We supply arms and controls to builders of paint lines, who fit them into their own spray booths.
We need a six-axis spray painting arm that stands on the booth floor and carries a gun through solvent mist.

1. Payload: 13 kg, with its centre of gravity up to 100 mm ahead of the tool flange and 100 mm off its axis. The flange is ISO 9409-1-63-4-M6.
2. Reach: 2,000 mm from the shoulder's axis to the wrist's centre.
3. Travel: waist ±145°, shoulder ±110°, elbow ±130°.
4. Speed: 90°/s at these three axes, and 330°/s at each wrist axis moved by itself.
5. The gun must turn back to at least 100° from the forearm's line.
6. Paint and air hoses, bundled to 32 mm, must reach the gun without hanging round the wrist. None of the arm's own cables may lie outside, where overspray collects.
7. Repeatability: ±0.5 mm.
8. Booth: Zone 1, IP65, 0 to 40 °C. Clean, dry air at up to 0.1 MPa is available at the foot, in 8 mm tube.
9. Our control cabinet stands outside the booth. It takes 220 V and 6,380 VA for the whole robot.
10. After a power cut the arm must still know its position. There is no room in a full booth for a homing run.
11. The foot must sit on our pedestal's top, 700 mm square, with four M20 anchors on a 520 mm square. The space above the top is free on all sides.
12. Mass: at most 500 kg, for the booth builders' hoists.
13. Volume: 300 a year. We aim at a works cost of 16,000 euros for the arm without its cabinet.

---

## What the load asks of each joint

The payload weighs 128 N. At its worst it lies 0.30 m from the wrist's first crossing of axes, 0.196 m from the second and 0.10 m off the tool axis. The estimated masses, with drives, are 69 kg for the upper arm, 42 for the elbow, 16 for the forearm and 14 for the wrist.

- J3, forearm level, with the payload taken 0.30 m straight ahead of the wrist's centre, a little farther than it can get: (42 × 0.02 + 16 × 0.60 + 14 × 1.03 + 13 × 1.31) × 9.81 = about 410 N m.
- J2, all level: 410 + 85 × 0.99 × 9.81 + about 230 for the upper arm = about 1,465 N m.

| Joint | Ratio | Needed, N m | Rated, N m | Speed at 3,000 rpm |
|---|---|---|---|---|
| J1 waist | 174.3 | acceleration only | 844 | 103°/s |
| J2 shoulder | 174.3 | 1,465 | 1,481 | 103°/s |
| J3 elbow | 137.4 | 410 | 490 | 131°/s |
| J4 roll | 48 | 38, and about 6 for the wrist itself | 51 | 375°/s |
| J5 second roll | 40 | 25 | 43 | 450°/s |
| J6 tool | 32 | 13 | 34 | 562°/s |

Rated torque is motor torque × ratio × 0.85. At J3 the reducer's 490 N m sets the limit. Starts may take 2.5 times the rated torque. J2 decides the rest of the layout, because it has only 16 N m to spare.

## Choices that J2 and the solvent settle

| Question | Taken | Alternative, and why it loses |
|---|---|---|
| Explosion protection | One sealed room for all six motors, swept with clean air at 0.05 bar | A flameproof case on each motor: 1.6 kg more on the three wrist motors together, 1.07 m out, uses up J2's 16 N m |
| Wrist motors | In the elbow, with shafts down the forearm | At the wrist: the J5 and J6 motors turn with it, and their 8 mm cables don't fit beside a 32 mm hose bundle in its 38 mm bore |
| Upper arm | Cored A356 casting, about 36 kg | Ductile iron with the same walls: about 59 kg more, centred at 0.45 m, adds 260 N m |
| J2's weight | Carried by a 3.1 kW motor | An outside spring balancer: its rod and pivots collect overspray |
| Wrist | Three rolls, 60° apart | A roll-pitch-roll wrist: its pitch joint lies across the hoses' way |

Two 60° steps turn the gun back to 120°. With 45° steps it would stop at 90°, short of the 100° asked.

## One joint kit for waist and shoulder

J1 and J2 use the same hollow cycloidal reducer. An 18-tooth pinion drives a 90-tooth wheel on its input. The motor therefore sits 108 mm off the axis, and a sleeve with a 52 mm bore takes the cables through the middle. J1 would do with less torque, but its bearing also carries the arm's overturning moment of about 1.5 kN m. A size between this one and J3's would mean another wheel, sleeve and gear case. The cost aim decides for one size.

J3 has the same layout in a smaller size, and the same motor pinion.

## Three drives round a hose bore

Three equal 400 W motors, on gearboxes of 12, 10 and 8 to 1, stand in an arc on the elbow's front wall. Tubes, 22 × 5 mm, lead to 17-tooth pinions in the forearm's collar. These drive three 68-tooth wheels on nested hollow shafts. The outer shaft turns J4, the middle one J5 through one bevel pair, and the inner one J6 through two pairs. The bore stays open at 38 mm, and bent sleeves keep gear grease off the hoses.

The bevels are straight, so a general milling machine can cut them. Spiral teeth would run more quietly but need a bevel generator, which 300 arms a year would hardly pay for. Peeled shims set each bevel mesh. At 0.12 mm of backlash a mesh, J6 has 0.12/51 + 2 × 0.12/32.5 rad, or 33 arcmin, of play in its open gears.

The shafts are nested, so J4 also turns the J5 and J6 trains. The controller must correct for this and hold the summed speeds within 3,000 rpm.

## Pieces, materials and what each process asks

| Pieces | Material | Process | What it asks of the shape |
|---|---|---|---|
| Base, turret | ductile iron | sand casting, milling | draft; in the base, ribs that feed the thick pads. Their weight lies near the waist axis |
| Upper arm, elbow housing, forearm, wrist housings, dome, hood | A356, T6 | sand casting, milling | walls of 5 mm and more; 5 mm between turning gears and cast faces |
| Wrist base, gear cases | 6061-T6 | turning; milling | bores reached from the end faces |
| Spur and bevel gears, pinion shafts | 16MnCr5 | turning, hobbing or milling | run-out room for the tools |
| Drive tubes | 42CrMo4 | sawn tube, bored, broached | grooves where the broach runs out |
| Clamp rings, cable sleeves | C45 | turning | plain turned steps |
| Arm and floor covers | 6061-T6 | laser cutting | flat outlines |
| Cable box | S235 | sawn tube, laser-cut plate, welding | a flat end for the plate |
| Bore sleeves | PA12 | printing | bronze bushes at the running ends |

Sand casting suits 300 a year. Die-casting tools for pieces this large would be spread over too few arms.

Reducers, motors, gearboxes, bearings, seals, buffers and flameproof sockets are bought.

## Cables that twist inside

Every motor has a power cable and an encoder cable. They start at two sockets on the base's cable box. Those of the J1 and J2 motors pass through the waist joint, the others through all three main joints. Free lengths of 1 m at J1, 0.86 m at J2 and 0.96 m at J3 take the twist, at up to about 160° a metre.

Purge air goes up to the elbow in its own tube and sweeps back through the housings. Pressure and flow switches in the cable box watch it. If purge fails, the cabinet cuts the power and signal sockets.

One lithium cell keeps the six encoders counting. It stays live without purge, so its board limits each line to 3.9 V and 4 mA.

## Assembly and service

1. Bolt both large reducers into the turret, add gear cases and motors, and lower it onto the base.
2. Bolt on the upper arm, then the elbow with its drives, through the arm's two cover openings.
3. Build the wrist on the loose forearm. Shim the J5 bevel pair and the first J6 pair before the J5 and J6 wheels go on.
4. Turn each tube to its gearbox's spline and bolt on the forearm.
5. Pull in the harness, fit the cable box and close the covers.

The turret's dome opens the J1 and J2 drives, and the hood opens J3. The wrist gearboxes' screws lie under the forearm's root, so the forearm must come off to change one.

## Check against the brief

| Need | Verdict |
|---|---|
| 13 kg payload | To be tested: J2 needs 1,465 of its 1,481 N m, on estimated masses and without the paint and air hoses. The sum has to be redone with weighed links and hoses, and J2 needs a stronger motor if it falls short. J3 to J6 have 16% or more in hand |
| Tool flange | Met: Ø63 circle, four M6, Ø40 pilot |
| 2,000 mm reach | Met: 990 + 1,010 mm |
| Travel | Met: ±162.5°, ±124°, ±147° |
| Speed | Met: at least 101°/s at the main axes and 368°/s at a wrist axis alone; less when wrist speeds add up |
| Gun turned back 100° | Met: 120° |
| 32 mm hose bundle | To be tested: the bore is 38 mm, but its bends have a centre radius of only 25 mm. The buyer must name the least radius that the hoses bear; if they need more, the sleeves and wrist housings must get wider bends |
| Own cables inside | Met: all run within the housings, and through sleeve bores of 52 and 39 mm at the main joints |
| ±0.5 mm repeatability | Missed by the sum, and to be tested: wrist play is the main doubt. J6's alone is 0.97 mm at 100 mm off its axis, or ±0.49 mm, and J4's and J5's add to it. Before release, the teeth must be finished after hardening and set closer, at some cost. How close they can run in aluminium housings from 0 to 40 °C, and whether that is enough for the three joints together, has to be worked out |
| Zone 1, IP65, 0 to 40 °C | To be tested and certified; how warm the motors get in their closed room at 40 °C has to be worked out first |
| 6,380 VA | To be tested: the motors' ratings add up to 7.6 kW, so they can't all run at full power together; the controller must cap their sum so that the cabinet stays within its 6,380 VA, which may slow combined moves |
| Position kept | To be tested; the battery circuit must be certified with the encoders |
| Pedestal | Met: foot 614 mm square, Ø22 holes on 520 mm. The sockets overhang at the rear |
| 500 kg | To be weighed: the link estimates add up to 445 kg. Until then the arm is rated at 500, the most that the brief allows, as hoists are chosen by the rating; 400 would fall 45 short of the estimate |
| 16,000 euros | Not costed: quotes for all pieces have to be added up before release. The shared joint kit, equal wrist motors, sand castings and milled bevels serve it |

One weak spot can't be accepted: the end stops. The J1 buffers cushion an overrun at teaching speed. A full-speed crash at full reach, at least 350 J, destroys them, and pads and stop block are then renewed. Pads and block must surely halt the loaded arm from full speed, so that it can't swing on into someone. Their size, and that of the base's cast lug which they strike, has to be worked out before release; the waist's spare 17.5° each way leaves room for thicker pads. J2 can hit its stops just as fast, with the arm's weight behind it, and J3 has the same Ø20 × 15 mm buffers; these and their cast lugs must be worked out for full speed too. The model doesn't have two of the changes named here yet: the finished and closer-set wrist teeth, and end stops at J1, J2 and J3 sized for a full-speed crash.

design.py (build123d, millimetres) builds the pieces and their assembly, and ends with product, the parts list, where each made piece names the folder of its shop programs. Its other words: bodies: what moves as one, the first standing still; joins: how the copies of a body hold; joints: a tree, each at 0 in the pose drawn; couples: gears, screws, belts and cables; cables: drawn only; order: each copy with the way it comes from, and how far; show: about six seconds of the product at work; stands: false if it is held, hung or bolted down; mounted: what a wall, door or bench holds; yearly: how many are made in a year; spec: the ratings, loads, sizes and flows of such a product; drives: what moves each axis; tools: tool points with their payload; tolerances: datums, sizes and fits that matter, by piece. Part 1 of 5:

FILE: design.py
"""Six-axis explosion-protected spray painting arm: 2,000 mm reach, 13 kg payload."""
import math
from functools import cache
from typing import NamedTuple

from build123d import *


# ---------------------------------------------------------------- axes and pose
SHOULDER_Z = 477
UPPER_ARM = 990
FOREARM = 1010
FOREARM_Y = -66  # middle plane of forearm and wrist
OBLIQUE = 60  # J5 to J4, and J6 to J5
WRIST_LINK = 115  # along J5, between its crossings with J4 and J6
LEAN = 29.5  # upper arm, back from upright
RISE = 39.7  # forearm, above level
ELBOW_ANGLE = 90 + LEAN - RISE  # from straight
TRAVEL = {"waist": 162.5, "shoulder": 124, "elbow": 147, "roll": 180, "bend": 180, "tool": 360}
SPEED = {"waist": 101.4, "shoulder": 105.6, "elbow": 130.49, "roll": 368.4, "bend": 415.38, "tool": 545.45}
PAYLOAD = 13

# ---------------------------------------------------------------- shop sizes
DRAFT = 2
LEAD = 0.5  # lead-in chamfers
EDGE_BREAK = 1  # chamfer where a cut face meets the cast skin; it covers the casting's scatter
PLAY, MILLED_PLAY, REGISTER_PLAY = 0.025, 0.075, 0.01  # off the radius of a turned spigot, of a wide milled one, and of one that centres gears
TIGHT = 0.02  # on the radius of a pressed shaft
GAP, CLAMP_GAP = 0.5, 0.2  # between turning faces; under a ring that clamps a bearing
GASKET, SQUEEZED = 1.5, 1.25
PITCH = {3: 0.5, 4: 0.7, 5: 0.8, 6: 1, 8: 1.25, 10: 1.5, 12: 1.75, 16: 2}
CLEARANCE = {3: 3.4, 4: 4.5, 5: 5.5, 6: 6.6, 8: 9, 10: 11, 12: 13.5, 16: 17.5}
HEAD = {3: 5.5, 4: 7, 5: 8.5, 6: 10, 8: 13, 10: 16, 12: 18, 16: 24}  # ISO 4762
KEY_AF = {3: 2.5, 4: 3, 5: 4, 6: 5, 8: 6, 10: 8, 12: 10, 16: 14}
COUNTERBORE = {3: 6, 4: 8, 5: 10, 6: 11, 8: 14, 10: 18, 12: 20, 16: 26}
PLUG_PITCH = 1.5  # DIN 906
GROOVE = {1.5: (2, 1.15), 2: (3, 1.5), 3: (4, 2.3)}  # width and height of a face groove, by the O-ring's cord
HEAVY_WASHER = {10: (10.5, 25, 4), 16: (17, 40, 6)}  # DIN 7349
DOWEL = {"Reducer": (10, 30), "Stop": (10, 30), "Forearm": (6, 16), "Wrist": (4, 10)}
DOWEL_LEAD, DOWEL_TIGHT = {10: 2}, {4: 0.02, 6: 0.02, 10: 0.03}  # by diameter; the hole that keeps a dowel takes an undersize reamer
DIAMOND = ("Reducer", "Forearm", "Wrist")  # these dowels stand beside a pilot, and only clock the joint
GAUGE_PIN, ZERO_DOT = 6, (2, 2.5)  # J1 to J3 are zeroed with a pin through two holes, J4 to J6 by two dots in line

# ---------------------------------------------------------------- base
FOOT, FOOT_CORNER, FOOT_PAD, FOOT_RELIEF, FOOT_TOP = 614, 25, 122, 8, 22
FOOT_WAIST = (18, 58)  # front and rear, sides
ANCHOR_PITCH, ANCHOR_D, ANCHOR_SPOT = 520, 22, 42
CONE_R, CONE_TOP_R, CONE_TOP = 279, 203, 224
NECK_R, NECK_Z, BASE_TOP = 184, 246, 259
FLAT_Y, FLAT_SLOPE = 233, 6.5
LIFT_PAD = (92, 26)
LIFT_PAD_X, LIFT_PAD_Z, LIFT_PAD_Y, LIFT_PITCH = 78, 94, 247, 64
WAIST_SEAL, DAM_R, DAM_TOP = (280, 310, 15), 161, 265.5  # the dam stands up into the turret, and holds a lip seal that runs on the reducer's nose
WEEP_D, WEEP_AT, WEEP_SLOPE = 6, 135, 5  # drain of the recess under that seal: diameter, angle round J1, and fall
WEEP_SUNK = 0.5  # its mouth lies so far under the floor of the recess
WEEP_NOTCH, WEEP_NOTCH_R = 16, 190  # cast in the shoulder, so that the drill starts square: width and back
LABYRINTH_T, LABYRINTH_BORE_R, LABYRINTH_SCREW_R = 4, DAM_R + GAP, 173
BASE_WALL, BASE_ROOF, BASE_FLOOR = 12, 203, 34
BASE_RIB_W, BASE_RIB = 36, [(194, BASE_FLOOR), (202, 60), (204, 100), (178, 144), (150, BASE_ROOF)]  # behind each transport pad: width, and y and z of its edge
FLOOR_SEAT, FLOOR_OPENING_R, FLOOR_COVER_R, FLOOR_COVER_T, FLOOR_SCREW_R, FLOOR_SCREWS = 16, 186, 211, 8, 200, 20
PILLAR, PILLAR_X, BASE_EARTH = (5, 8, 80, 8), -150, (-110, -100)  # thread, across flats, length and stud of the posts for the harness
WAIST_LUG = (226, 24, 257)  # J1 stop lug: reach, width, top

# ---------------------------------------------------------------- cable box
BOX_W, BOX_H, BOX_WALL, BOX_CORNER, BOX_LONG = 200, 150, 4, 8, 83
BOX_X, BOX_Z, PLATE = -234, 108, 4
BOX_OPENING, BOX_SCREWS = (140, 96), (174, 124)
SOCKET, SOCKET_CUTOUT, SOCKET_SCREWS = (70, 58, 45, 4), 52, (56, 56)  # flameproof panel socket: flange, barrel, height, flange's thickness
SOCKETS = [(42, 26), (-42, 26)]  # power and signals, with room for coupling nuts of 74
PORTS, PORT_D = [(-30, -50), (6, -50), (42, -50), (74, -40)], 14  # purge in, purge out, pressure switch, socket of both switches
SOCKET_INSERT, SWITCH_BODY, FITTING_BODY, PORT_THREAD = (50, 18), (22, 42), (19, 16), 18
EARTH_STUD, EARTH_WASHER, LUG_T, LUG_LONG = (-64, -54), (6.4, 12, 1.6), 1, 26
HATCH, HATCH_OPENING, HATCH_SCREWS = (76, 120), (54, 96), (65, 108)  # in the box's far side; it carries the battery board
SCREW_RING, PORT_RING = (6, 10, 1), (14, 18, 1.5)  # sealing rings, DIN 7603
BOARD, BOARD_T, BOARD_SCREWS, BOARD_PLUG, STANDOFF = (50, 92), 1.6, (42, 84), (-19, 0), (3, 5.5, 8, 4)
CELL_AT, CELL_PEGS, CELL_PEG_D = (11.5, 0), (6, 23.25), 2.6  # AA cell holder

# ---------------------------------------------------------------- turret, from the crossing of J1 and J2
TURRET_R, TURRET_FACE, TURRET_UNDER, TURRET_END = 203, -196, -212, 25
TURRET_EDGE, TURRET_CORNER = 19, 26
TURRET_WALL, SEAT_WALL = 12, 67
SEAM_Y, SEAM_SLOPE = 25, 45
SEAM = (218, 297)  # half axes of the cover's flange
SEAM_CASTING, SEAM_COVER, SEAM_EDGE = 15, 10, 7
DOME = [(0, 0, 203, 283), (45, 1, 201, 244), (95, 2, 188, 200), (140, 0, 161, 155), (175, -3, 122, 115), (198, -5, 77, 72), (210, -6, 30, 28)]  # height, shift, half axes
COVER_WALL = 6
DOME_SPOT = (10, 2)  # spot faces under the screw heads: diameter and depth
HOSE_PAD = (82, 20)
HOSE_PAD_Y, HOSE_PAD_Z, HOSE_PAD_X, HOSE_PITCH = 79, -115, 224, 31
DISH_D, DISH_FLOOR_D, DISH_DEEP, DISH_Z = 80, 48, 21, -156
DRAIN_DEEP = 50  # to the lowest point of the turret's room
MARK, MARK_PIN_R = (28, 11, 228), 218  # zero-mark block: across, along J2, top; its pin hole
BLOCK, BLOCK_R, BLOCK_ANGLE, BLOCK_HIGH = 38, 208, 153, 21  # J2 stop blocks
STOP, STOP_X, STOP_Z, STOP_CORNER = (32, 56, 55), 197, -246, 6  # J1 stop block: thick, wide, high; its back and its underside
STOP_SUNK, STOP_CHEEK, STOP_DOWEL_Z, STOP_PIN_Z = 8, 12, 44, 21  # it is let into the turret, between two cheeks
STOP_SCREW, STOP_THREAD = (17, STOP_DOWEL_Z), 10
STOP_RELIEF = 8  # chamfer that keeps the block 5 off the base's cast shoulder
WAIST_BUFFER, WAIST_BUFFER_PITCH, WAIST_BUFFER_BACK = (32, 24, 15), 18, 3  # for an overrun at teaching speed; pads and block are renewed after a crash
BUFFER, BUFFER_STUD = (20, 15), 10

# ---------------------------------------------------------------- upper arm: x along it, z outward from its hub faces
HUB_Y = -198
HUB_R = (176, 113.5)
LOWER_HALF = (148, 107)  # half widths of the inner tier at both axes
UPPER_HALF = (132, 92)
UPPER_HUB_R = 141
ARM_UNDER, ARM_LEDGE, ARM_DRAFT = 48, 113, 1.5
ARM_TOP = (179, 142)
COVER_R, COVER_LONG, COVER_RIM, COVER_EAR, COVER_EAR_ROOT = (127, 84), 99, 14, 7, 1.5
COVER_SEAT, COVER_T = (191, 163), 5
COVER_ORING, COVER_GROOVE_IN = ((295, 3), (210, 3)), 8  # each cover lies on the metal, over an O-ring in an oval groove inside its screws
ARM_PLUGS, ARM_PLUG_SINK = [(290, 86), (780, 90)], 24
ARM_BAR, ARM_BAR_AT, ARM_BAR_PITCH = (112, 22), [(290, 188), (740, 171)], 90  # pads for hose clamps; each one's place and top
ARM_MARK, ARM_MARK_R = (18, 21, 32), 124  # zero-mark boss on the elbow hub: width, underside, top; its pin hole. It stands 5 off the elbow's cast block
ARM_WALL, ARM_FLOOR, ARM_WEB = 10, 59, (58, 38)
BAR_POCKET, BAR_ROOF, BAR_THREAD = (60, 11), 16.5, 12  # each pad is cored from inside: the pocket, the metal over it, and the depth of the M6
ARM_STRUT_D, ARM_BEAD = 26, (22, 12)  # a strut stands under each of those screws, and a bead leads from it round the cover's opening: width and depth
ARM_RIB_T, ARM_RIBS = 18, [(120, (90, 150, 210, 270)), (72, (-90, 0, 90))]  # from each hub up to its cover's seat: inner radius and angles
ARM_LUGS = [(BLOCK_R, 17.5, 24), (128, 15.5, 22)]  # buffer's radius, angle of the lug's face, its thickness
LUG_FROM, LUG_BUFFER_Z, LUG_REACH = 3, 12, 14
ARM_EARTH = (120, -80)
SADDLE_X, SADDLE_PITCH, SADDLE_SEAT = (186, 882), 92, 72
SADDLE_W, SADDLE_T, SADDLE_SPAN, SADDLE_HIGH, SADDLE_LONG = 20, 2, 68, 28, 106

# ---------------------------------------------------------------- elbow: x along the forearm, y down, z along J3
ELBOW_FRONT, ELBOW_FLAT, ELBOW_BOSS_R = 222, -106, 120
ELBOW_ROWS = [(-186, 112, -122, 120, 3.4), (-130, 131, -132, 150, 3.4), (-40, 139, -136, 165, 3.4), (50, 140, -136, 155, 3.2),
              (115, 137, -132, 128, 2.9), (170, 119, -116, 111, 2.4), (222, 100, -100, 100, 2)]  # x, half height, from z, to z, fullness
ELBOW_BLOCK = (117, 152, 34, -148)  # J3 stop block: from, to, width, top
ELBOW_PAD = (198, 219, 76, 111)  # pad for a hose bracket: from, to, width, top
HOOD_Z, HOOD_SLOPE = 12, 28
HOOD = [(0, 0, 0, 1), (30, 7, 24, 0.99), (70, 17, 62, 0.975), (110, 34, 102, 0.945), (146, 62, 142, 0.88), (170, 88, 178, 0.76), (184, 116, 214, 0.56)]  # height, back from rear and front, width
HOOD_SCREWS, HOOD_EDGE, HOOD_RIM, HOOD_FLANGE = (29, 60, 100, 136, 164), 9, 20, 10
HOOD_SPOT = (11.5, 2)  # spot faces at the foot of the grooves: diameter and depth
ELBOW_WALL, ELBOW_FRONT_WALL, ELBOW_RIM_T, HOOD_WALL = 8, 22, 18, 5

# ---------------------------------------------------------------- forearm: x from its root face
ROOT_R, ROOT_T, ROOT_SCREW_R = 100, 12, 93
ROOT_SCREWS = (0, 25, 60, 90, 120, 146)  # each way from the trough
ROOT_PILOT = (24, 4)
ROOT_SEAT, ROOT_SEAT_AT, ROOT_SEAT_X = (40, 4), 107, 11  # seats of the screw heads, cut from the rim: cutter, its circle, and floor
BEAM_R, BEAM_FLAT, TROUGH_R = (86, 84), -4, 26
BEAM_WALL, BULKHEAD = 6, -168
COLLAR_R, COLLAR_FROM, COLLAR_TO = 87, -141, -91  # along J4, from its crossing with J5
COLLAR_SPIGOT, COLLAR_FLOOR, COLLAR_ROOM_R = (84, -88), -129, 57
COLLAR_PLUG = (14, -104)
ROW_Y, BOSS_X, BOSS_PITCH, BOSS_COUNT, BOSS_D, BOSS_HIGH = 55, 212, 71, 5, 13, 13
GUSSET_T, ROOT_GUSSET, TIP_GUSSET = 7, (150, 70), (70, 52)
SIDE_PAD, SIDE_PAD_X, SIDE_PAD_Z, SIDE_PAD_PITCH = (84, 76), 578, 104, 52

# ---------------------------------------------------------------- wrist: z along each axis, from its crossing
RING_R = (91, 80, 54)
ROLL_FACE, BEND_FACE, BEND_HUB_FACE, TOOL_SEAT, TOOL_FACE = -52, 54, 69, 44, 68
ROLL_RING_FROM, BEND_RING_FROM, BEND_RING_TO, TOOL_RING_TO = -73, 49, 62, 57
ROLL_BODY_R, BEND_BODY_R, BEND_FLANGE_R, BEND_FLANGE_T = 72, (57, 57.5, 57, 55, 53), 68, 5
RING_SCREW_R = (82, 73, 49.3)
BEND_SCREW_R, BEND_SCREW_STEP = 62.5, 22.5
TOOL_R, TOOL_SCREW_R, TOOL_PIN = 40, 31.5, 6  # ISO 9409-1-63-4-M6
BORE_R = 20  # hose bore, also the flange's pilot
ROLL_PLUG, BEND_PLUG = (28, 255), (29, 96)  # grease plugs: degrees along the bend and round it
ROLL_DOT = (6, 60)  # the pip that carries J4's zero dot, likewise

# ---------------------------------------------------------------- inside of the wrist
SHAFT_ANGLES = {"roll": 90, "bend": 165, "tool": 15}  # from the wrist's offset
GEARBOX_RATIO = {"roll": 12, "bend": 10, "tool": 8}
WRIST_MODULE, WRIST_PINION, WRIST_WHEEL = 1.5, 17, 68
SHAFT_R = WRIST_MODULE * (WRIST_PINION + WRIST_WHEEL) / 2
WHEEL_TEETH = {"roll": (-99, -90), "bend": (-110.5, -100.5), "tool": (-126, -116)}
WHEEL_STEP, WHEEL_DISH = 0.5, {"bend": 3, "tool": 0}  # a hub stands ahead of its rim by both
SHIM, SHIM_SUPPLIED = 1, 1.5  # peeled to fit, 0.5 either way; one sets each bevel mesh, and one takes up each nested shaft's end play
PULLER_R = {"bend": 44, "tool": 38}  # three M4 draw each wheel off
BEVEL_MODULE, BEND_BEVEL, TOOL_BEVEL = 2.5, (42, 10), (26, 8)  # teeth, face width; straight stub teeth
BEVEL_ADDENDUM, BEVEL_DEDENDUM = 0.8, 1
# Backlash of a mesh, by its module. The teeth run as hardened, so it covers 0.05 a gear for the quench, and each bevel pair is shimmed at its tightest place
BACKLASH = {2: 0.16, WRIST_MODULE: 0.12, BEVEL_MODULE: 0.12}
CROSS_ROLLER, TOOL_ROLLER = (110, 135, 12), (70, 86, 8)
BEND_BALL, IDLER_BALL = (70, 85, 7), (50, 72, 12)  # 6714, 6910
TOOL_BALL = {"front": (50, 65, 7), "rear": (50, 62, 6)}  # 6810, 6710
SEAT_CLOSURE = {"roll": 0.015, "bend": 0.01}  # on the radius: the J4 gear's front seat and the J5 shaft's rear one are ground wide by what hub and wheel close them
PINION_NEEDLE, PINION_BALL = (22, 30, 13), (17, 30, 7)  # RNA4903, which runs on the shaft itself; 6903
JOINT_NUT, FLANGE_NUT, NUT_PITCH, NUT_SLOT = (110, 121, 6), (70, 77, 6), 1, (5, 1.5)  # they clamp the crossed rollers' inner rings
SEAT_ORING, SEAT_CHAMFER, ROLL_ORING, BEND_ORING, TOOL_ORING = (135, 1.5), 2, (116, 2), (100, 1.5), (89, 1.5)
JOINT_SEAL, TOOL_SEAL, TAIL_SEAL = (115, 125, 5), (80, 90, 5), (48, 58, 5)
ROLL_BEARING_Z, BEND_BEARING_Z, TOOL_BEARING_Z = -78, 42, 34.5
ROLL_FLANGE, ROLL_SCREW_R, ROLL_SPIGOT = (70, -60), 64, (56, -49)
ROLL_GEAR_R, ROLL_HUB_END, ROLL_KEY, ROLL_KEY_Z = (49, 47.5), -88, (6, 4, 20), -82
BEND_SPIGOT, BEND_COLLAR, WRIST_BASE_SPIGOT_R, MOUNT_SCREW_R = (48, 72), (77.5, 13), 87, 76.5
ROLL_ROOM_R, BEND_ROOM_R = (64, 58.5), (46, 38.5)  # round the bend, and straight in from each face
CAST_ROOM = 5  # between what turns and a face that stays as cast
BEVEL_BACK, IDLER_HUB_R = (39, 27), 33
BEND_SHAFT_END, TOOL_SHAFT_END, NEST_FRONT = 114.5, 139, 35
IDLER_SEAT, IDLER_STACK, IDLER_KEY_Z, IDLER_END = 32, 69, 70, 81.5  # the bearings lie between the first two
IDLER_SCREW, IDLER_HEAD, IDLER_WEB = (42, 12), (22.8, 3), 3  # hollow screw: thread and length; radius and height of its head; the bevel's web under it
TAIL_SEAL_Z, TOOL_SHAFT_STEP = -136.5, 132.2
CLIP_T, CLIP_DEEP = 1.2, 0.8  # spiral retaining rings, with three groove depths of shaft or more beyond them
WHEEL_KEY, WHEEL_KEYS, KEY_DEEP = (4, 4, 10), 3, 2
SLEEVE_R, SLEEVE_BORE_R, SLEEVE_BEND, SLEEVE_LEG = 23, 19, 25, 26.5
BUSH_FROM, BUSH_PLAY, BUSH_SOCKET, BOND = 15.5, 0.08, (21, 20.5), 0.25  # a bush at each end carries a sleeve; radius and floor of its socket, and the gap for the epoxy
SLEEVE_ORING, GLIDE_RING, SLEEVE_GROOVE = (41, 2), (44.8, 46, 2.6), (23, 2.8, 20.8)  # the O-ring stands still and presses the glide ring out; the groove's place, width and floor
PINION_SHOULDER, PINION_NECK_R, PINION_STEP = -132.5, 10.75, (10, 2)  # the step bears on the ball bearing's inner ring
PINION_PILOT, PINION_RUN_OUT, PINION_SPLINE = (7.5, 8), 9, 17  # the tail: a press seat for the tube, a neck for the hob, and the spline
PINION_SPACER, PINION_BOSS = 40, (20, -198)  # between the bearings; radius and end of the boss that holds the rear one
RETAINER, RETAINER_OFF = (5.3, 15, 1.2), 20  # ISO 7093 washer that laps over the needle bearing's outer ring
TUBE, TUBE_SPLINE, TUBE_RELIEF, TUBE_FLOAT = (22, 5), 22, 6, 3  # at the gearbox the spline slides in grease, and the tube ends so far off the shoulder
SPLINE, SPLINE_SHIFT, SPLINE_PLAY = (14, 0.8, 16), 0.2, 0.02  # size, module and teeth
SPLINE_FLANK = {"gearbox": 30, "pinion": 25}  # DIN 5480 at the gearbox; the pinion's end has the flank and the full depth of a gear hob
GEARBOX = (60, 62, 40, 52, 30)  # diameter, length, pilot, screw circle, shaft length
GEARBOX_PILOT_HIGH, GEARBOX_SHOULDER, GEARBOX_FLANGE = 3, 4, 12
WRIST_MOTOR, WRIST_MOTOR_PILOT, WRIST_MOTOR_CIRCLE, WRIST_MOTOR_FLANGE = (60, 122), (50, 3), 70, 6  # frame and length
WRIST_MOTOR_CAP, WRIST_MOTOR_SHAFT, WRIST_MOTOR_KEY = (50, 16), (14, 30), (5, 5, 20)


# ---------------------------------------------------------------- main joints: z from the output face into the housing
class Kit(NamedTuple):
    """A hollow cycloidal reducer, with the sizes of the pieces round it."""
    ratio: float
    output_r: float
    body_r: float
    flange_r: float
    flange: tuple
    body_to: float
    rear_r: float
    rear: float
    case_screw: tuple  # thread, circle's radius, length
    output_screw: tuple
    lid_screw: tuple
    wheel_screw: tuple
    sleeve_screw: tuple
    sleeve_r: float
    sleeve_wall: float
    sleeve_flange_r: float
    seal: tuple
    teeth: int
    lid_r: float
    lid_relief: float = 0  # under the gear case's motor wing, where it overhangs a face that stays as cast


LARGE = Kit(34.86, 112, 140, 173.5, (40, 70), 90, 108, 108, (12, 157, 35), (16, 88, 50), (6, 99.5, 45), (6, 45, 16), (5, 38, 12), 30, 4, 45, (60, 80, 8), 90, 105)  # RV-200C size
SMALL = Kit(32.54, 70, 91, 111, (22, 42), 66, 91, 66, (8, 101.5, 25), (10, 54, 40), (5, 85, 45), (5, 36, 16), (4, 29, 12), 22.5, 3, 34, (45, 58, 7), 76, 90.5, 1.5)  # RV-50C size
MODULE, PINION_TEETH = 2, 18
WHEEL_Z, WHEEL_T, LID_POCKET, LID_T, PILOT_HIGH, SLEEVE_FLANGE_T = 5, 14, 22, 36, 3, 5
RECESS, OUTPUT_PILOT, SLEEVE_SUNK = 2, 5, 1.5
GREASE_PORT = (14, 62)
BRACKET, BRACKET_SCREWS, BRACKET_INSET = (36, 32, 26), (27, 10), 5  # foot, width and height; its screws; its reach over the sleeve
MOTOR, MOTOR_PILOT, MOTOR_CIRCLE, MOTOR_FLANGE, MOTOR_CAP = 130, (110, 5), 145, 12, (88, 30)
MOTOR_SHAFT, MOTOR_KEY, MOTOR_ORING = (16, 32), (5, 5, 20), (116, 2)
MOTOR_LONG = {"waist": 150, "shoulder": 185, "elbow": 135}
PLUG = (17, 30)
PINION_T, PINION_HUB, PINION_ROOM_R = 16, (15, 10), 23


# ================================================================ features that many pieces share
UP = (Align.CENTER, Align.CENTER, Align.MIN)
OVER = Rot(180, 0, 0)


def tan(angle):
    return math.tan(math.radians(angle))


def polar(r, angle):
    return r * math.cos(math.radians(angle)), r * math.sin(math.radians(angle))


def ring_of(r, count, start=0):
    return [polar(r, start + 360 * k / count) for k in range(count)]


def corners(wide, high, at=(0, 0)):
    return [(at[0] + x * wide / 2, at[1] + y * high / 2) for x, y in ((1, 1), (-1, 1), (-1, -1), (1, -1))]


def level(z, up=1):
    return Plane((0, 0, z), (1, 0, 0), (0, 0, up))


def outline(points, plane=Plane.XZ):
    return plane * Face(Wire.make_polygon([(*p, 0) for p in points]))


def broken(points):
    """The corners of a turned section; a third number chamfers that corner."""
    out = []
    for before, p, after in zip(points[-1:] + points, points, points[1:] + points[:1]):
        if len(p) == 2:
            out.append(p)
        else:
            out += [tuple(p[i] + (q[i] - p[i]) * p[2] / math.dist(p[:2], q[:2]) for i in (0, 1)) for q in (before, after)]
    return out


def turn(section, at=Plane.XY, mode=Mode.ADD):
    revolve(at * outline(section), Axis(at.origin, at.z_dir), mode=mode)


def band(inner, outer, z0, z1, edge=0):
    return broken([(*p, edge) if edge else p for p in ((inner, z0), (outer, z0), (outer, z1), (inner, z1))])


def rims(part, plane):
    """The outer edges of the faces that lie in a plane."""
    return [edge for face in part.faces().filter_by(plane) if plane.contains(face.center(), 0.01) for edge in face.outer_wire().edges()]


def mouths(part, plane, r):
    """The round edges of that radius that lie in a plane."""
    return [edge for edge in part.edges().filter_by(GeomType.CIRCLE) if abs(edge.radius - r) < 0.01 and plane.contains(edge.arc_center, 0.01)]


class Holes(NamedTuple):
    """Holes of one size. The plane is the face that they enter, and its z points out of the work."""
    plane: Plane
    points: list
    d: float
    deep: float
    through: bool = False
    thread: float = 0
    thread_deep: float = 0
    sink: tuple = ()
    ream: bool = False
    countersink: float = 0
    flat: bool = False

    def places(self, lift=0):
        return [self.plane.location * Pos(*p, lift - (self.sink[1] if self.sink else 0)) for p in self.points]


def tapped(plane, points, thread, deep, through=False, pitch=None):
    pitch = pitch or PITCH[thread]
    return Holes(plane, points, thread - pitch, deep if through else deep + 3 * pitch, through, thread, deep)


def clear(plane, points, thread, deep, sink=0):
    return Holes(plane, points, CLEARANCE[thread], deep, True, sink=(COUNTERBORE[thread], sink) if sink else ())


def reamed(plane, points, d, deep, through=False):
    return Holes(plane, points, d, deep, through, ream=True)


def dowel_hole(plane, point, name, keeps=False):
    """It takes half of the dowel."""
    d, long = DOWEL[name]
    return reamed(plane, [point], d - DOWEL_TIGHT[d] * keeps, long / 2 + 1.5)


def zero_dot(plane, point=(0, 0)):
    return Holes(plane, [point], *ZERO_DOT)


def drill(*sets):
    for h in sets:
        r, above = h.d / 2, 3
        wall = [(r, above), (r, -h.deep - 1.5 * h.through), (0, -h.deep - (1.5 if h.through else 0 if h.flat else r / tan(70)))]
        if h.thread:
            wall = [(h.thread / 2, above), *([(h.thread / 2, wall[1][1])] if h.through else [(h.thread / 2, -h.thread_deep), (r, -h.thread_deep), wall[1]]), wall[2]]
        if h.sink:
            wall = [(h.sink[0] / 2, above), (h.sink[0] / 2, -h.sink[1]), (wall[0][0], -h.sink[1]), *wall[1:]]
        if h.countersink:
            wall = [(h.countersink / 2 + above, above), (wall[0][0], wall[0][0] - h.countersink / 2), *wall[1:]]
        tool = Solid.revolve(outline([(0, above), *wall]), 360, Axis.Z)
        add([h.plane.location * Pos(*p) * tool for p in h.points], mode=Mode.SUBTRACT)


class Gland(NamedTuple):
    """An O-ring's groove in a face, round the plane's origin; gap: how far the other face stands off."""
    plane: Plane
    ring: tuple
    gap: float = 0

    def section(self):
        (wide, high), middle = GROOVE[self.ring[1]], sum(self.ring) / 2
        return band(middle - wide / 2, middle + wide / 2, self.gap - high, 1)

    def place(self):
        return self.plane.location * Pos(0, 0, self.gap - GROOVE[self.ring[1]][1] / 2)


def groove(*glands):
    for gland in glands:
        turn(gland.section(), gland.plane, Mode.SUBTRACT)


def threads(*sets):
    return [{"male": False, "d": h.thread, "pitch": h.thread - h.d, "from": list(h.plane.from_local_coords((*p, 0))), "to": list(h.plane.from_local_coords((*p, -h.thread_deep)))}
            for h in sets if h.thread for p in h.points]


def flank(module, teeth, radius):
    """Half the angle that an involute tooth of 20 degrees covers at a radius."""
    base = module * teeth / 2 * math.cos(math.radians(20))
    roll = math.acos(min(base / radius, 1))
    return 90 / teeth - math.degrees(BACKLASH[module] / (2 * module * teeth) + math.tan(roll) - roll - tan(20)) - 20


def tooth_gaps(module, teeth):
    """The gaps of a spur gear that has a tooth on +x."""
    pitch, half = module * teeth / 2, 180 / teeth
    root = pitch - 1.25 * module
    side = [(r, half - flank(module, teeth, r)) for r in (pitch + k * module for k in (-0.85, -0.4, 0.4, 1.25))]
    side.insert(0, (root, max(side[0][1] - math.degrees(0.22 * module / root), half / 12)))
    left, right = ([Vector(*polar(r, half + way * a)) for r, a in side] for way in (1, -1))
    gap = Face(Wire([Edge.make_spline(left), Edge.make_line(left[-1], right[-1]), Edge.make_spline(right), Edge.make_line(right[0], left[0])]))
    return [Rot(0, 0, 2 * half * k) * gap for k in range(teeth)]


def hob(module, teeth, z0, z1):
    add([Solid.extrude(Pos(0, 0, z0 - 0.5) * gap, (0, 0, z1 - z0 + 1)) for gap in tooth_gaps(module, teeth)], mode=Mode.SUBTRACT)


def meshed(wheel, pinion, angle):
    """How far a pinion at that angle round its wheel is turned."""
    return angle * (1 + wheel / pinion) + 180 + 180 / pinion


CONE = 90 - OBLIQUE / 2  # pitch cone of all bevel gears


def on_cone(teeth, part, high, across=0):
    """A point of a bevel gear whose apex is the origin: high above the pitch cone at the heel, and moved to that part of the cone distance."""
    along = BEVEL_MODULE * teeth / 2 / math.sin(math.radians(CONE))
    c, s = polar(1, CONE)
    return Vector(along * s + high * c, across, along * c - high * s) * part


def toe(gear):
    return 1 - gear[1] / on_cone(gear[0], 1, 0).length


def bevel_blank(gear, back, bore=0, floor=0):
    """The section from a bore or a floor, up the toe, over the face and down the outside to the back."""
    tip, heel = on_cone(gear[0], toe(gear), BEVEL_ADDENDUM * BEVEL_MODULE), on_cone(gear[0], 1, BEVEL_ADDENDUM * BEVEL_MODULE)
    start = (bore, tip.Z + (tip.X - bore) * tan(CONE)) if bore else (tip.X - (floor - tip.Z) / tan(CONE), floor)
    return [start, (tip.X, tip.Z), (heel.X, heel.Z), (heel.X, back)]


def bevel_r(gear):
    return on_cone(gear[0], 1, BEVEL_ADDENDUM * BEVEL_MODULE).X


def bevel_flank(gear, share):
    """Height and half width of a gap at the heel, from its root (0) to the tips (1)."""
    virtual = gear[0] / math.cos(math.radians(CONE))
    pitch = BEVEL_MODULE * virtual / 2
    r = pitch + BEVEL_MODULE * (share * (BEVEL_ADDENDUM + BEVEL_DEDENDUM) - BEVEL_DEDENDUM)
    high, across = polar(r, 180 / virtual - flank(BEVEL_MODULE, virtual, r))
    return high - pitch, across


def bevel_span(gear):
    return toe(gear) - 0.06, (bevel_r(gear) + 0.3) / on_cone(gear[0], 1, -BEVEL_DEDENDUM * BEVEL_MODULE).X


def cut_bevel(gear, phase=0):
    """Straight bevel teeth; with phase 0 a gap lies on +x, with 0.5 a tooth."""
    def section(part):
        left, right = ([on_cone(gear[0], part, h, way * w) for h, w in (bevel_flank(gear, s) for s in (0, 0.55, 1.1))] for way in (1, -1))
        return Wire([Edge.make_three_point_arc(*left), Edge.make_line(left[2], right[2]), Edge.make_three_point_arc(*right[::-1]), Edge.make_line(right[0], left[0])])
    gap = Solid.make_loft([section(part) for part in bevel_span(gear)], ruled=True)
    add([Rot(0, 0, 360 * (k + phase) / gear[0]) * gap for k in range(gear[0])], mode=Mode.SUBTRACT)


def keyway(wide, to, z0, z1, count=1):
    with Locations((0, 0, z0)), PolarLocations(0, count):
        Box(to, wide, z1 - z0, align=(Align.MIN, Align.CENTER, Align.MIN), mode=Mode.SUBTRACT)


def radial(r, z, count=3):
    """Planes that face outward, evenly spaced round z."""
    return [Plane((*polar(r, 360 * k / count), z), (0, 0, 1), (*polar(1, 360 * k / count), 0)) for k in range(count)]


def keyseat(wide, floor, z0, z1, count=1):
    for plane in radial(floor, (z0 + z1) / 2, count):
        extrude(slot_face(wide, z1 - z0, plane), 6, mode=Mode.SUBTRACT)


def slot_face(wide, long, plane):
    with BuildSketch(plane) as slot:
        SlotOverall(long, wide)
    return slot.sketch


def spline_face(points, plane=Plane.XY):
    return plane * Face(Wire([Edge.make_spline([Vector(*p) for p in points], periodic=True, parameters=list(range(len(points) + 1)))]))


# ================================================================ main joints: reducer, centre wheel, gear case, motor
def centres(kit):
    return MODULE * (kit.teeth + PINION_TEETH) / 2


def pocket_r(kit):
    return MODULE * (kit.teeth + 2) / 2 + 1.5


def case_points(kit):
    return [polar(kit.case_screw[1], a + b) for a in (45, 135, 225, 315) for b in (-15, 0, 15)]


def output_points(kit):
    return ring_of(kit.output_screw[1], 9)


def lid_points(kit):
    return [polar(kit.lid_screw[1], way * a) for a in (62, 115, 158) for way in (1, -1)]


def wheel_points(kit):
    return ring_of(kit.wheel_screw[1], 6)


def sleeve_points(kit):
    return ring_of(kit.sleeve_screw[1], 4, 45)


def wheel_bore_r(kit):
    return kit.sleeve_r + 6


def case_seat(kit):
    """The stepped bore that takes a reducer's case, from the housing's face inward."""
    face, body = kit.flange[0] - RECESS, kit.body_r + PLAY
    step = [(body, kit.body_to + 1), (kit.rear_r + 4, kit.body_to + 1), (kit.rear_r + 4, kit.rear)] if kit.rear > kit.body_to else [(body, kit.rear)]
    return broken([(0, face - 1), (kit.flange_r + 0.5, face - 1), (kit.flange_r + 0.5, kit.flange[1]), (body, kit.flange[1], LEAD), *step, (0, kit.rear)])


def case_seat_holes(kit, seat):
    return tapped(Plane(seat.location * level(kit.flange[1], -1).location), case_points(kit), kit.case_screw[0], 1.5 * kit.case_screw[0] + 4)


def case_dowel(kit, seat=Plane.XY, up=1):
    """In the back of the case's flange (1), or in its seat (-1)."""
    return dowel_hole(Plane(seat.location * level(kit.flange[1], up).location), (-kit.case_screw[1], 0), "Reducer")


def output_dowel(kit, seat=Plane.XY, up=-1):
    """In the output flange (-1), or in its seat (1)."""
    return dowel_hole(Plane(seat.location * level(0, up).location), (-kit.output_screw[1], 0), "Reducer")


def output_screws(kit, plane, deep, sink):
    """Clearance holes, with spot faces for heavy washers."""
    thread = kit.output_screw[0]
    return clear(plane, output_points(kit), thread, deep)._replace(sink=(HEAVY_WASHER[thread][1] + 2, sink))


def output_seat(kit, face, web):
    """The recess that takes a reducer's nose and output flange, and the way for the cables behind it."""
    way = kit.sleeve_flange_r + 1.5
    return broken([(0, face + 1), (kit.body_r + 2, face + 1), (kit.body_r + 2, OUTPUT_PILOT), (kit.output_r + PLAY, OUTPUT_PILOT, LEAD), (kit.output_r + PLAY, 0), (way, 0), (way, -web - 2), (0, -web - 2)])


def case_holes(kit):
    thread = kit.case_screw[0]
    return [clear(level(kit.flange[0], -1), case_points(kit), thread, kit.flange[1] - kit.flange[0], thread + 1), tapped(level(kit.rear), lid_points(kit), kit.lid_screw[0], 11)]


def output_holes(kit):
    return [tapped(level(0, -1), output_points(kit), kit.output_screw[0], 1.5 * kit.output_screw[0] + 4), tapped(level(0, -1), sleeve_points(kit), kit.sleeve_screw[0], 10)]


def input_holes(kit):
    return [tapped(level(kit.rear + WHEEL_Z), wheel_points(kit), kit.wheel_screw[0], 11)]


def input_r(kit):
    return kit.wheel_screw[1] + 7


@cache
def make_reducer_case(kit):
    inner, pilot, nose = kit.output_r + 0.2, pocket_r(kit) - PLAY, OUTPUT_PILOT + 2
    step = [(kit.body_r, kit.body_to, 1), (kit.rear_r, kit.body_to)] if kit.rear > kit.body_to else []
    with BuildPart() as case:
        turn(broken([(inner, nose), (kit.body_r, nose, 1), (kit.body_r, kit.flange[0]), (kit.flange_r, kit.flange[0], 1), (kit.flange_r, kit.flange[1], 1), (kit.body_r, kit.flange[1]), *step,
                     (kit.rear_r, kit.rear, LEAD), (pilot, kit.rear), (pilot, kit.rear + PILOT_HIGH, LEAD), (input_r(kit) + 0.2, kit.rear + PILOT_HIGH),
                     (input_r(kit) + 0.2, kit.body_to - 8), (inner, kit.body_to - 8)]))
        drill(*case_holes(kit), case_dowel(kit))
    return case.part


@cache
def make_reducer_output(kit):
    with BuildPart() as output:
        turn(broken([(kit.sleeve_r + PLAY, 0, LEAD), (kit.output_r, 0, LEAD), (kit.output_r, kit.body_to - 8.2), (input_r(kit) + 0.2, kit.body_to - 8.2),
                     (input_r(kit) + 0.2, kit.body_to - 24), (kit.sleeve_r + PLAY, kit.body_to - 24)]))
        drill(*output_holes(kit), output_dowel(kit))
    return output.part


@cache
def make_reducer_input(kit):
    seat, spigot = kit.rear + WHEEL_Z, wheel_bore_r(kit) - PLAY
    with BuildPart() as shaft:
        turn(broken([(kit.sleeve_r + 2, kit.body_to - 23.8), (input_r(kit), kit.body_to - 23.8), (input_r(kit), seat), (spigot, seat), (spigot, seat + 5, LEAD), (kit.sleeve_r + 2, seat + 5)]))
        drill(*input_holes(kit))
    return shaft.part


def centre_wheel_section(kit):
    return band(wheel_bore_r(kit), MODULE * (kit.teeth + 2) / 2, 0, WHEEL_T, LEAD)


def centre_wheel_holes(kit):
    return [clear(level(WHEEL_T), wheel_points(kit), kit.wheel_screw[0], WHEEL_T, kit.wheel_screw[0] + 0.5)]


@cache
def make_centre_wheel(kit):
    with BuildPart() as wheel:
        turn(centre_wheel_section(kit))
        hob(MODULE, kit.teeth, 0, WHEEL_T)
        drill(*centre_wheel_holes(kit))
    return wheel.part


def cable_sleeve_section(kit):
    bore, top = kit.sleeve_r - kit.sleeve_wall, kit.rear + LID_T - SLEEVE_SUNK
    return broken([(bore, -SLEEVE_FLANGE_T, 1.5), (kit.sleeve_flange_r, -SLEEVE_FLANGE_T, LEAD), (kit.sleeve_flange_r, 0, LEAD), (kit.sleeve_r, 0), (kit.sleeve_r, top, 1), (bore, top, 1)])


def cable_sleeve_holes(kit):
    return [clear(level(-SLEEVE_FLANGE_T, -1), sleeve_points(kit), kit.sleeve_screw[0], SLEEVE_FLANGE_T)]


@cache
def make_cable_sleeve(kit):
    with BuildPart() as sleeve:
        turn(cable_sleeve_section(kit))
        drill(*cable_sleeve_holes(kit))
    return sleeve.part


def motor_points(at=0):
    return [(at + x, y) for x, y in ring_of(MOTOR_CIRCLE / 2, 4, 45)]


def gear_case_outline(kit):
    with BuildSketch() as plan:
        Circle(kit.lid_r)
        with Locations((centres(kit), 0)):
            RectangleRounded(MOTOR, MOTOR, 12)
        fillet([v for v in plan.vertices() if abs(math.hypot(v.X, v.Y) - kit.lid_r) < 0.01 and abs(abs(v.Y) - MOTOR / 2) < 0.01], 14)
    return plan.sketch.faces()[0]


def bracket_points(x=0):
    return [(x - BRACKET_SCREWS[0], way * BRACKET_SCREWS[1]) for way in (1, -1)]


def gear_case_holes(kit):
    """For its own screws, the motor, the grease inlet and outlet, and the harness bracket."""
    return [clear(level(LID_T), lid_points(kit), kit.lid_screw[0], LID_T), tapped(level(LID_T), motor_points(centres(kit)), 8, LID_T, through=True),
            tapped(level(LID_T), [(GREASE_PORT[0], way * GREASE_PORT[1]) for way in (1, -1)], 12, LID_T - LID_POCKET, True, PLUG_PITCH),
            tapped(level(LID_T), bracket_points(BRACKET_INSET - kit.sleeve_r), 5, 8)]


def motor_gland(kit):
    return Gland(Plane((centres(kit), 0, LID_T)), MOTOR_ORING)


@cache
def make_gear_case(kit):
    with BuildPart() as case:
        extrude(gear_case_outline(kit), LID_T)
        if kit.lid_relief:
            turn(band(kit.lid_r, centres(kit) + MOTOR, 0, kit.lid_relief), mode=Mode.SUBTRACT)
        seal = LID_T - kit.seal[2]
        turn(broken([(0, 0), (pocket_r(kit) + LEAD, 0), (pocket_r(kit), LEAD), (pocket_r(kit), LID_POCKET), (kit.sleeve_r + 2, LID_POCKET), (kit.sleeve_r + 2, seal), (kit.seal[1] / 2, seal),
                     (kit.seal[1] / 2, LID_T - LEAD), (kit.seal[1] / 2 + LEAD, LID_T), (0, LID_T)]), mode=Mode.SUBTRACT)
        pilot, floor = MOTOR_PILOT[0] / 2 + PLAY, LID_T - MOTOR_PILOT[1] - 0.5
        turn([(0, PILOT_HIGH), (PINION_ROOM_R, PILOT_HIGH), (PINION_ROOM_R, floor), (pilot, floor), (pilot, LID_T - LEAD), (pilot + LEAD, LID_T), (0, LID_T)], Plane((centres(kit), 0, 0)), Mode.SUBTRACT)
        groove(motor_gland(kit))
        drill(*gear_case_holes(kit))
    return case.part


TIE_SLOT, TIE_Y, TIE_Z = (3, 7), 9, 18


@cache
def make_harness_bracket():
    """The harness is tied to its upright, which stands on x = 0."""
    (foot, wide, high), t = BRACKET, SADDLE_T
    with BuildPart() as bracket:
        with BuildSketch(Plane.XZ):
            with BuildLine():
                FilletPolyline((-foot, t / 2), (-t / 2, t / 2), (-t / 2, high), radius=1.5 * t)
            trace(line_width=t)
        extrude(amount=wide / 2, both=True)
        with BuildSketch(Plane.YZ):
            with Locations((TIE_Y, TIE_Z), (-TIE_Y, TIE_Z)):
                SlotOverall(*TIE_SLOT[::-1], rotation=90)
        extrude(amount=-t, mode=Mode.SUBTRACT)
        drill(clear(level(t), bracket_points(), 5, t))
    return bracket.part


PINION_Z = WHEEL_Z - 1  # underside of the pinion, above the reducer's rear face


def motor_pinion_section():
    tip, (hub, long) = MODULE * (PINION_TEETH + 2) / 2, PINION_HUB
    return broken([(MOTOR_SHAFT[0] / 2, 0, LEAD), (tip, 0, LEAD), (tip, PINION_T, LEAD), (hub, PINION_T), (hub, PINION_T + long, LEAD), (MOTOR_SHAFT[0] / 2, PINION_T + long, LEAD)])


def motor_pinion_holes():
    return [tapped(Plane((0, PINION_HUB[0], PINION_T + PINION_HUB[1] / 2), (1, 0, 0), (0, 1, 0)), [(0, 0)], 5, PINION_HUB[0] - MOTOR_SHAFT[0] / 2, through=True)]


@cache
def make_motor_pinion():
    with BuildPart() as pinion:
        turn(motor_pinion_section())
        hob(MODULE, PINION_TEETH, 0, PINION_T)
        keyway(MOTOR_KEY[0], MOTOR_SHAFT[0] / 2 + 2.3, 0, PINION_T + PINION_HUB[1])  # DIN 6885
        drill(*motor_pinion_holes())
    return pinion.part


def servo_case(frame, long, pilot, circle, flange, thread, cap, plugs, shaft_d):
    """A servo motor with brake and encoder; its flange lies on z = 0 and its shaft points to -z."""
    with BuildPart() as case:
        with BuildSketch():
            RectangleRounded(frame, frame, frame / 11)
        extrude(amount=flange)
        with BuildSketch(Plane.XY.offset(flange)):
            RegularPolygon(frame / 2 - 1, 8, major_radius=False, rotation=22.5)
        extrude(amount=long - flange)
        turn(broken([(0, -pilot[1]), (pilot[0] / 2, -pilot[1], LEAD), (pilot[0] / 2, 0), (0, 0)]))
        turn(broken([(0, long), (cap[0] / 2, long), (cap[0] / 2, long + cap[1], 3), (0, long + cap[1])]))
        for mouth in plugs:  # keyed plugs: power with brake, and encoder
            turn(broken([(0, -PLUG[1]), (PLUG[0] / 2, -PLUG[1], 2), (PLUG[0] / 2, 0, 1), (0, 0)]), mouth)
        shaft, rotor = shaft_d / 2 + 3.1, frame * 0.29 + 0.5
        turn([(0, -pilot[1]), (shaft, -pilot[1]), (shaft, flange + 8), (rotor, flange + 8), (rotor, long * 0.72), (shaft, long * 0.72), (shaft, long), (0, long)], mode=Mode.SUBTRACT)
        drill(clear(level(flange), ring_of(circle / 2, 4, 45), thread, flange))
    return case.part


def motor_plugs(axis):
    return [Plane((-PLUG[1] / 2, way * (MOTOR_CAP[0] + PLUG[0] + 2) / 2, MOTOR_LONG[axis] + PLUG[0] / 2 - 1), (0, 0, 1), (-1, 0, 0)) for way in (1, -1)]


def servo_rotor(frame, long, flange, shaft, shoulder):
    journal, rotor = shaft[0] / 2 + 3, frame * 0.29
    with BuildPart() as part:
        turn(broken([(0, -shaft[1]), (shaft[0] / 2, -shaft[1], LEAD), (shaft[0] / 2, -shoulder), (journal, -shoulder), (journal, flange + 8.2), (rotor, flange + 8.2), (rotor, long * 0.72 - 0.2),
                     (journal, long * 0.72 - 0.2), (journal, long - 1), (0, long - 1)]))
    return part.part


@cache
def make_motor_case(axis):
    return servo_case(MOTOR, MOTOR_LONG[axis], MOTOR_PILOT, MOTOR_CIRCLE, MOTOR_FLANGE, 8, MOTOR_CAP, motor_plugs(axis), MOTOR_SHAFT[0])


MOTOR_KEY_Z = 3 - MOTOR_SHAFT[1]


@cache
def make_motor_rotor(axis):
    with BuildPart() as rotor:
        add(servo_rotor(MOTOR, MOTOR_LONG[axis], MOTOR_FLANGE, MOTOR_SHAFT, LID_T - PINION_Z - PINION_T - PINION_HUB[1]))
        keyseat(MOTOR_KEY[0], MOTOR_SHAFT[0] / 2 - 3, MOTOR_KEY_Z, MOTOR_KEY_Z + MOTOR_KEY[2])
    return rotor.part


WAIST_SEAT = level(SHOULDER_Z + TURRET_UNDER + RECESS - LARGE.flange[0])
WAIST_IN_TURRET = WAIST_SEAT.offset(-SHOULDER_Z)
SHOULDER_SEAT = Plane((0, TURRET_FACE + RECESS - LARGE.flange[0], 0), (-1, 0, 0), (0, 1, 0))
ELBOW_FACE = TURRET_FACE - FOREARM_Y

ELBOW_SEAT = Plane((0, 0, ELBOW_FACE + RECESS - SMALL.flange[0]), (-1, 0, 0), (0, 0, 1))
ARM_SEATS = [Plane((x, 0, kit.flange[0] - RECESS + HUB_Y - TURRET_FACE), (1, 0, 0), (0, 0, -1)) for x, kit in ((0, LARGE), (UPPER_ARM, SMALL))]


# ================================================================ base
def cone_body(wall=0, low=FOOT_RELIEF + 2, top=CONE_TOP):
    """The base's cone with its three flats, or the room inside it."""
    r = [CONE_R + (CONE_R - CONE_TOP_R) * (FOOT_TOP - z) / (CONE_TOP - FOOT_TOP) - 1.07 * wall for z in (low, top)]
    flat, lean = FLAT_Y - wall, BASE_TOP * tan(FLAT_SLOPE)
    with BuildPart() as cone:
        turn([(0, low), (r[0], low), (r[1], top), (0, top)], Plane.XY.rotated((0, 0, 180)))
        extrude(outline([(-flat, 0), (flat, 0), (flat - lean, BASE_TOP), (lean - flat, BASE_TOP)], Plane.YZ), FOOT, both=True, mode=Mode.INTERSECT)
        split(bisect_by=Plane.YZ.offset(BOX_X + 2 + wall + 4 * bool(wall)).rotated((0, 1.5 * (not wall), 0)))
    return cone.part


BOX_PLANE = Plane((BOX_X, 0, BOX_Z), (0, -1, 0), (-1, 0, 0))


def lift_pad_plane(side):
    return Plane((0, side * LIFT_PAD_Y, LIFT_PAD_Z), (1, 0, 0), (0, side, 0))


@cache
def base_skin():
    half, inner = FOOT / 2, FOOT / 2 - FOOT_PAD
    with BuildPart() as base:
        with BuildSketch(Plane.XY.offset(FOOT_RELIEF)):
            RectangleRounded(FOOT, FOOT, FOOT_CORNER)
            for deep, angle in zip(FOOT_WAIST * 2, (0, 90, 180, 270)):
                r = (inner**2 + deep**2) / (2 * deep)
                with Locations(polar(half - deep + r, angle)):
                    Circle(r, mode=Mode.SUBTRACT)
        extrude(amount=FOOT_TOP - FOOT_RELIEF, taper=DRAFT)
        extrude(foot_pads(), -FOOT_RELIEF, taper=DRAFT)
        add(cone_body())
        turn([(0, CONE_TOP), (CONE_TOP_R, CONE_TOP), (NECK_R + 0.5, NECK_Z), (NECK_R, BASE_TOP), (0, BASE_TOP)], Plane.XY.rotated((0, 0, 180)))
        with BuildSketch(Plane.XY.offset(CONE_TOP + 1).rotated((0, 0, WEEP_AT))):
            with Locations((WEEP_NOTCH_R, 0)):
                RectangleRounded(2 * WEEP_NOTCH, WEEP_NOTCH, 3, align=(Align.MIN, Align.CENTER))
        extrude(amount=NECK_Z - CONE_TOP, taper=-DRAFT, mode=Mode.SUBTRACT)
        for side in (1, -1):  # pads for the transport brackets
            with BuildSketch(lift_pad_plane(side)):
                with GridLocations(2 * LIFT_PAD_X, 0, 2, 1):
                    SlotOverall(*LIFT_PAD, rotation=90)
            extrude(amount=-36, taper=-9)
        with BuildSketch(BOX_PLANE):  # seat of the cable box
            RectangleRounded(BOX_W + 8, BOX_H + 8, BOX_CORNER + 4)
        extrude(amount=-52)
        chamfer(rims(base, BOX_PLANE), EDGE_BREAK)
        reach, wide, top = WAIST_LUG
        with BuildSketch(Plane.XY.offset(top)):
            with Locations((-reach, 0)):
                RectangleRounded(reach - NECK_R + 8, wide, 4, align=(Align.MIN, Align.CENTER))
        extrude(amount=BOX_Z + BOX_H / 2 - top, taper=-1.5)
    return base.part


def foot_pads():
    with BuildSketch(Plane.XY.offset(FOOT_RELIEF)) as pads:
        with GridLocations(FOOT - FOOT_PAD, FOOT - FOOT_PAD, 2, 2):
            RectangleRounded(FOOT_PAD - 1, FOOT_PAD - 1, FOOT_CORNER - 0.5)
    return pads.sketch


@cache
def base_room():
    with BuildPart() as room:
        add(cone_body(BASE_WALL, BASE_FLOOR, BASE_ROOF))
        turn([(0, 0), (FLOOR_OPENING_R, 0), (FLOOR_OPENING_R, BASE_FLOOR + 1), (0, BASE_FLOOR + 1)])
        with BuildSketch(BOX_PLANE.offset(10)):
            RectangleRounded(*BOX_OPENING, 16)
        extrude(amount=-70)
        for x in (LIFT_PAD_X, -LIFT_PAD_X):  # ribs from the roof to the floor ring; the melt feeds the pads and the foot through them
            for side in (1, -1):
                edge = [*BASE_RIB, (FLAT_Y, BASE_ROOF), (FLAT_Y, BASE_FLOOR)]
                extrude(outline([(side * y, z) for y, z in edge], Plane.YZ.offset(x)), BASE_RIB_W / 2, both=True, mode=Mode.SUBTRACT)
    return room.part


def weep_hole():
    """It falls from the floor of the reducer's recess, and comes out in the shoulder's notch."""
    inner = Vector(*polar(LARGE.body_r + 2, WEEP_AT), WAIST_SEAT.origin.Z + OUTPUT_PILOT + WEEP_D / 2 - WEEP_SUNK)
    out, fall = polar(1, -WEEP_SLOPE)
    along, long = Vector(*polar(out, WEEP_AT), fall), WEEP_NOTCH_R - LARGE.body_r - 1
    return Holes(Plane(inner + along * long, z_dir=along), [(0, 0)], WEEP_D, long, True)


def base_holes():
    roof = BASE_ROOF
    return {"anchors": Holes(level(FOOT_TOP), corners(ANCHOR_PITCH, ANCHOR_PITCH), ANCHOR_D, FOOT_TOP, True, sink=(ANCHOR_SPOT, 2)),
            "labyrinth": tapped(level(BASE_TOP), ring_of(LABYRINTH_SCREW_R, 6, 30), 5, 10), "weep": weep_hole(),
            "output": output_screws(LARGE, level(roof, -1), WAIST_SEAT.origin.Z - roof, 2), "dowel": output_dowel(LARGE, WAIST_SEAT, 1),
            "zero": reamed(Plane.YZ.offset(NECK_R + 0.3), [(0, SHOULDER_Z + STOP_Z + STOP_PIN_Z)], GAUGE_PIN, 10),
            "floor": tapped(level(FLOOR_SEAT, -1), ring_of(FLOOR_SCREW_R, FLOOR_SCREWS, 180 / FLOOR_SCREWS), 6, 10),
            "pillars": tapped(level(roof, -1), saddle_points(PILLAR_X), PILLAR[0], PILLAR[3] + 2),
            "earth": tapped(level(roof, -1), [BASE_EARTH], 6, 12),
            "box": tapped(BOX_PLANE, corners(*BOX_SCREWS), 6, 13),
            "near pads": tapped(lift_pad_plane(-1), corners(2 * LIFT_PAD_X, LIFT_PITCH), 12, 18),
            "far pads": tapped(lift_pad_plane(1), corners(2 * LIFT_PAD_X, LIFT_PITCH), 12, 18)}


@cache
def make_base():
    with BuildPart() as base:
        add(base_skin())
        add(base_room(), mode=Mode.SUBTRACT)
        turn(band(0, DAM_R, BASE_TOP, DAM_TOP))
        turn(output_seat(LARGE, DAM_TOP - WAIST_SEAT.origin.Z, WAIST_SEAT.origin.Z - BASE_ROOF), WAIST_SEAT, Mode.SUBTRACT)
        bore, floor = WAIST_SEAL[1] / 2, DAM_TOP - WAIST_SEAL[2]
        turn([(0, floor), (bore, floor), (bore, DAM_TOP - 1), (bore + 1, DAM_TOP), (0, DAM_TOP)], mode=Mode.SUBTRACT)
        turn(band(0, FLOOR_COVER_R + 2, 0, FLOOR_SEAT), mode=Mode.SUBTRACT)
        drill(*base_holes().values())
        chamfer(rims(base, Plane.XY) + rims(base, level(BASE_TOP)) + mouths(base, level(FOOT_RELIEF), FLOOR_COVER_R + 2), EDGE_BREAK)
        spot = level(FOOT_TOP - base_holes()["anchors"].sink[1])
        chamfer(mouths(base, level(FOOT_TOP), ANCHOR_SPOT / 2) + mouths(base, spot, ANCHOR_D / 2) + mouths(base, Plane.XY, ANCHOR_D / 2), LEAD)
    return base.part


def labyrinth_holes():
    return [Holes(level(LABYRINTH_T), base_holes()["labyrinth"].points, CLEARANCE[5], LABYRINTH_T, True, countersink=11.4)]


@cache
def make_labyrinth_ring():
    with BuildPart() as ring:
        turn(band(LABYRINTH_BORE_R, NECK_R, 0, LABYRINTH_T))
        chamfer(rims(ring, Plane.XY) + rims(ring, level(LABYRINTH_T)), LEAD)
        drill(*labyrinth_holes())
    return ring.part


def floor_face(opening=0):
    with BuildSketch() as face:
        Circle(FLOOR_COVER_R)
        if opening:
            Circle(opening, mode=Mode.SUBTRACT)
        with Locations(*base_holes()["floor"].points):
            Circle(CLEARANCE[6] / 2, mode=Mode.SUBTRACT)
    return face.sketch


@cache
def make_floor_cover():
    with BuildPart() as cover:
        extrude(floor_face(), FLOOR_COVER_T)
    return cover.part


@cache
def make_floor_gasket():
    with BuildPart() as gasket:
        extrude(floor_face(FLOOR_OPENING_R + 1), GASKET)
    return gasket.part


HATCH_PLANE = Plane((-BOX_W / 2, 0, BOX_LONG / 2), (0, 0, 1), (-1, 0, 0))


def hatch_points():
    return corners(*HATCH_SCREWS) + ring_of(HATCH_SCREWS[0] / 2, 2)


def cable_box_holes():
    return [tapped(HATCH_PLANE, hatch_points(), 4, BOX_WALL, through=True)]


@cache
def make_cable_box():
    with BuildPart() as box:
        with BuildSketch():
            RectangleRounded(BOX_W, BOX_H, BOX_CORNER)
            RectangleRounded(BOX_W - 2 * BOX_WALL, BOX_H - 2 * BOX_WALL, BOX_CORNER - BOX_WALL, mode=Mode.SUBTRACT)
        extrude(amount=BOX_LONG)
        with BuildSketch(HATCH_PLANE):
            RectangleRounded(*HATCH_OPENING, 4)
        extrude(amount=-BOX_WALL, mode=Mode.SUBTRACT)
        drill(*cable_box_holes())
    return box.part


def hatch_face(opening=False):
    with BuildSketch() as face:
        RectangleRounded(*HATCH, 5)
        if opening:
            RectangleRounded(*HATCH_OPENING, 4, mode=Mode.SUBTRACT)
        with Locations(*hatch_points()):
            Circle(CLEARANCE[4] / 2, mode=Mode.SUBTRACT)
    return face.sketch


def battery_hatch_holes():
    return [tapped(level(PLATE), corners(*BOARD_SCREWS), STANDOFF[0], PLATE, through=True)]


@cache
def make_battery_hatch():
    with BuildPart() as hatch:
        extrude(hatch_face(), PLATE)
        drill(*battery_hatch_holes())
    return hatch.part


@cache
def make_hatch_gasket():
    with BuildPart() as gasket:
        extrude(hatch_face(True), GASKET)
    return gasket.part


@cache
def make_box_gasket():
    with BuildPart() as gasket:
        with BuildSketch():
            RectangleRounded(BOX_W + 4, BOX_H + 4, BOX_CORNER + 2)
            RectangleRounded(BOX_SCREWS[0] - 16, BOX_SCREWS[1] - 16, 8, mode=Mode.SUBTRACT)
            with Locations(*corners(*BOX_SCREWS)):
                Circle(CLEARANCE[6] / 2, mode=Mode.SUBTRACT)
        extrude(amount=GASKET)
    return gasket.part


def connector_plate_holes():
    places = {"sockets": ([p for at in SOCKETS for p in corners(*SOCKET_SCREWS, at)], 5), "earth": ([EARTH_STUD], 6)}
    return {name: tapped(level(PLATE), points, thread, PLATE, through=True) for name, (points, thread) in places.items()}


def connector_plate_face():
    with BuildSketch() as face:
        RectangleRounded(BOX_W - 3, BOX_H - 3, BOX_CORNER - 1.5)
        with Locations(*SOCKETS):
            Circle(SOCKET_CUTOUT / 2, mode=Mode.SUBTRACT)
        with Locations(*PORTS):
            Circle(PORT_D / 2 + 0.25, mode=Mode.SUBTRACT)
        with Locations(*corners(*BOX_SCREWS)):
            Circle(CLEARANCE[6] / 2, mode=Mode.SUBTRACT)
    return face.sketch


@cache
def make_connector_plate():
    with BuildPart() as plate:
        extrude(connector_plate_face(), PLATE)
        drill(*connector_plate_holes().values())
    return plate.part


@cache
def make_battery_board():
    with BuildPart() as board:
        with BuildSketch():
            RectangleRounded(*BOARD, 2)
            with Locations(*corners(*BOARD_SCREWS)):
                Circle(1.6, mode=Mode.SUBTRACT)
            with Locations(*corners(2 * CELL_PEGS[0], 2 * CELL_PEGS[1], CELL_AT)[::2]):
                Circle(CELL_PEG_D / 2, mode=Mode.SUBTRACT)
        extrude(amount=BOARD_T)
    return board.part


# ================================================================ turret
SEAM_PLANE = Plane((0, SEAM_Y, 0), (1, 0, 0), (0, *polar(1, 90 - SEAM_SLOPE)))
HOSE_PLANE = Plane.YZ.offset(HOSE_PAD_X)
DISH_PLANE = Plane((TURRET_R - DISH_DEEP, 0, DISH_Z), (0, 1, 0), (1, 0, 0))
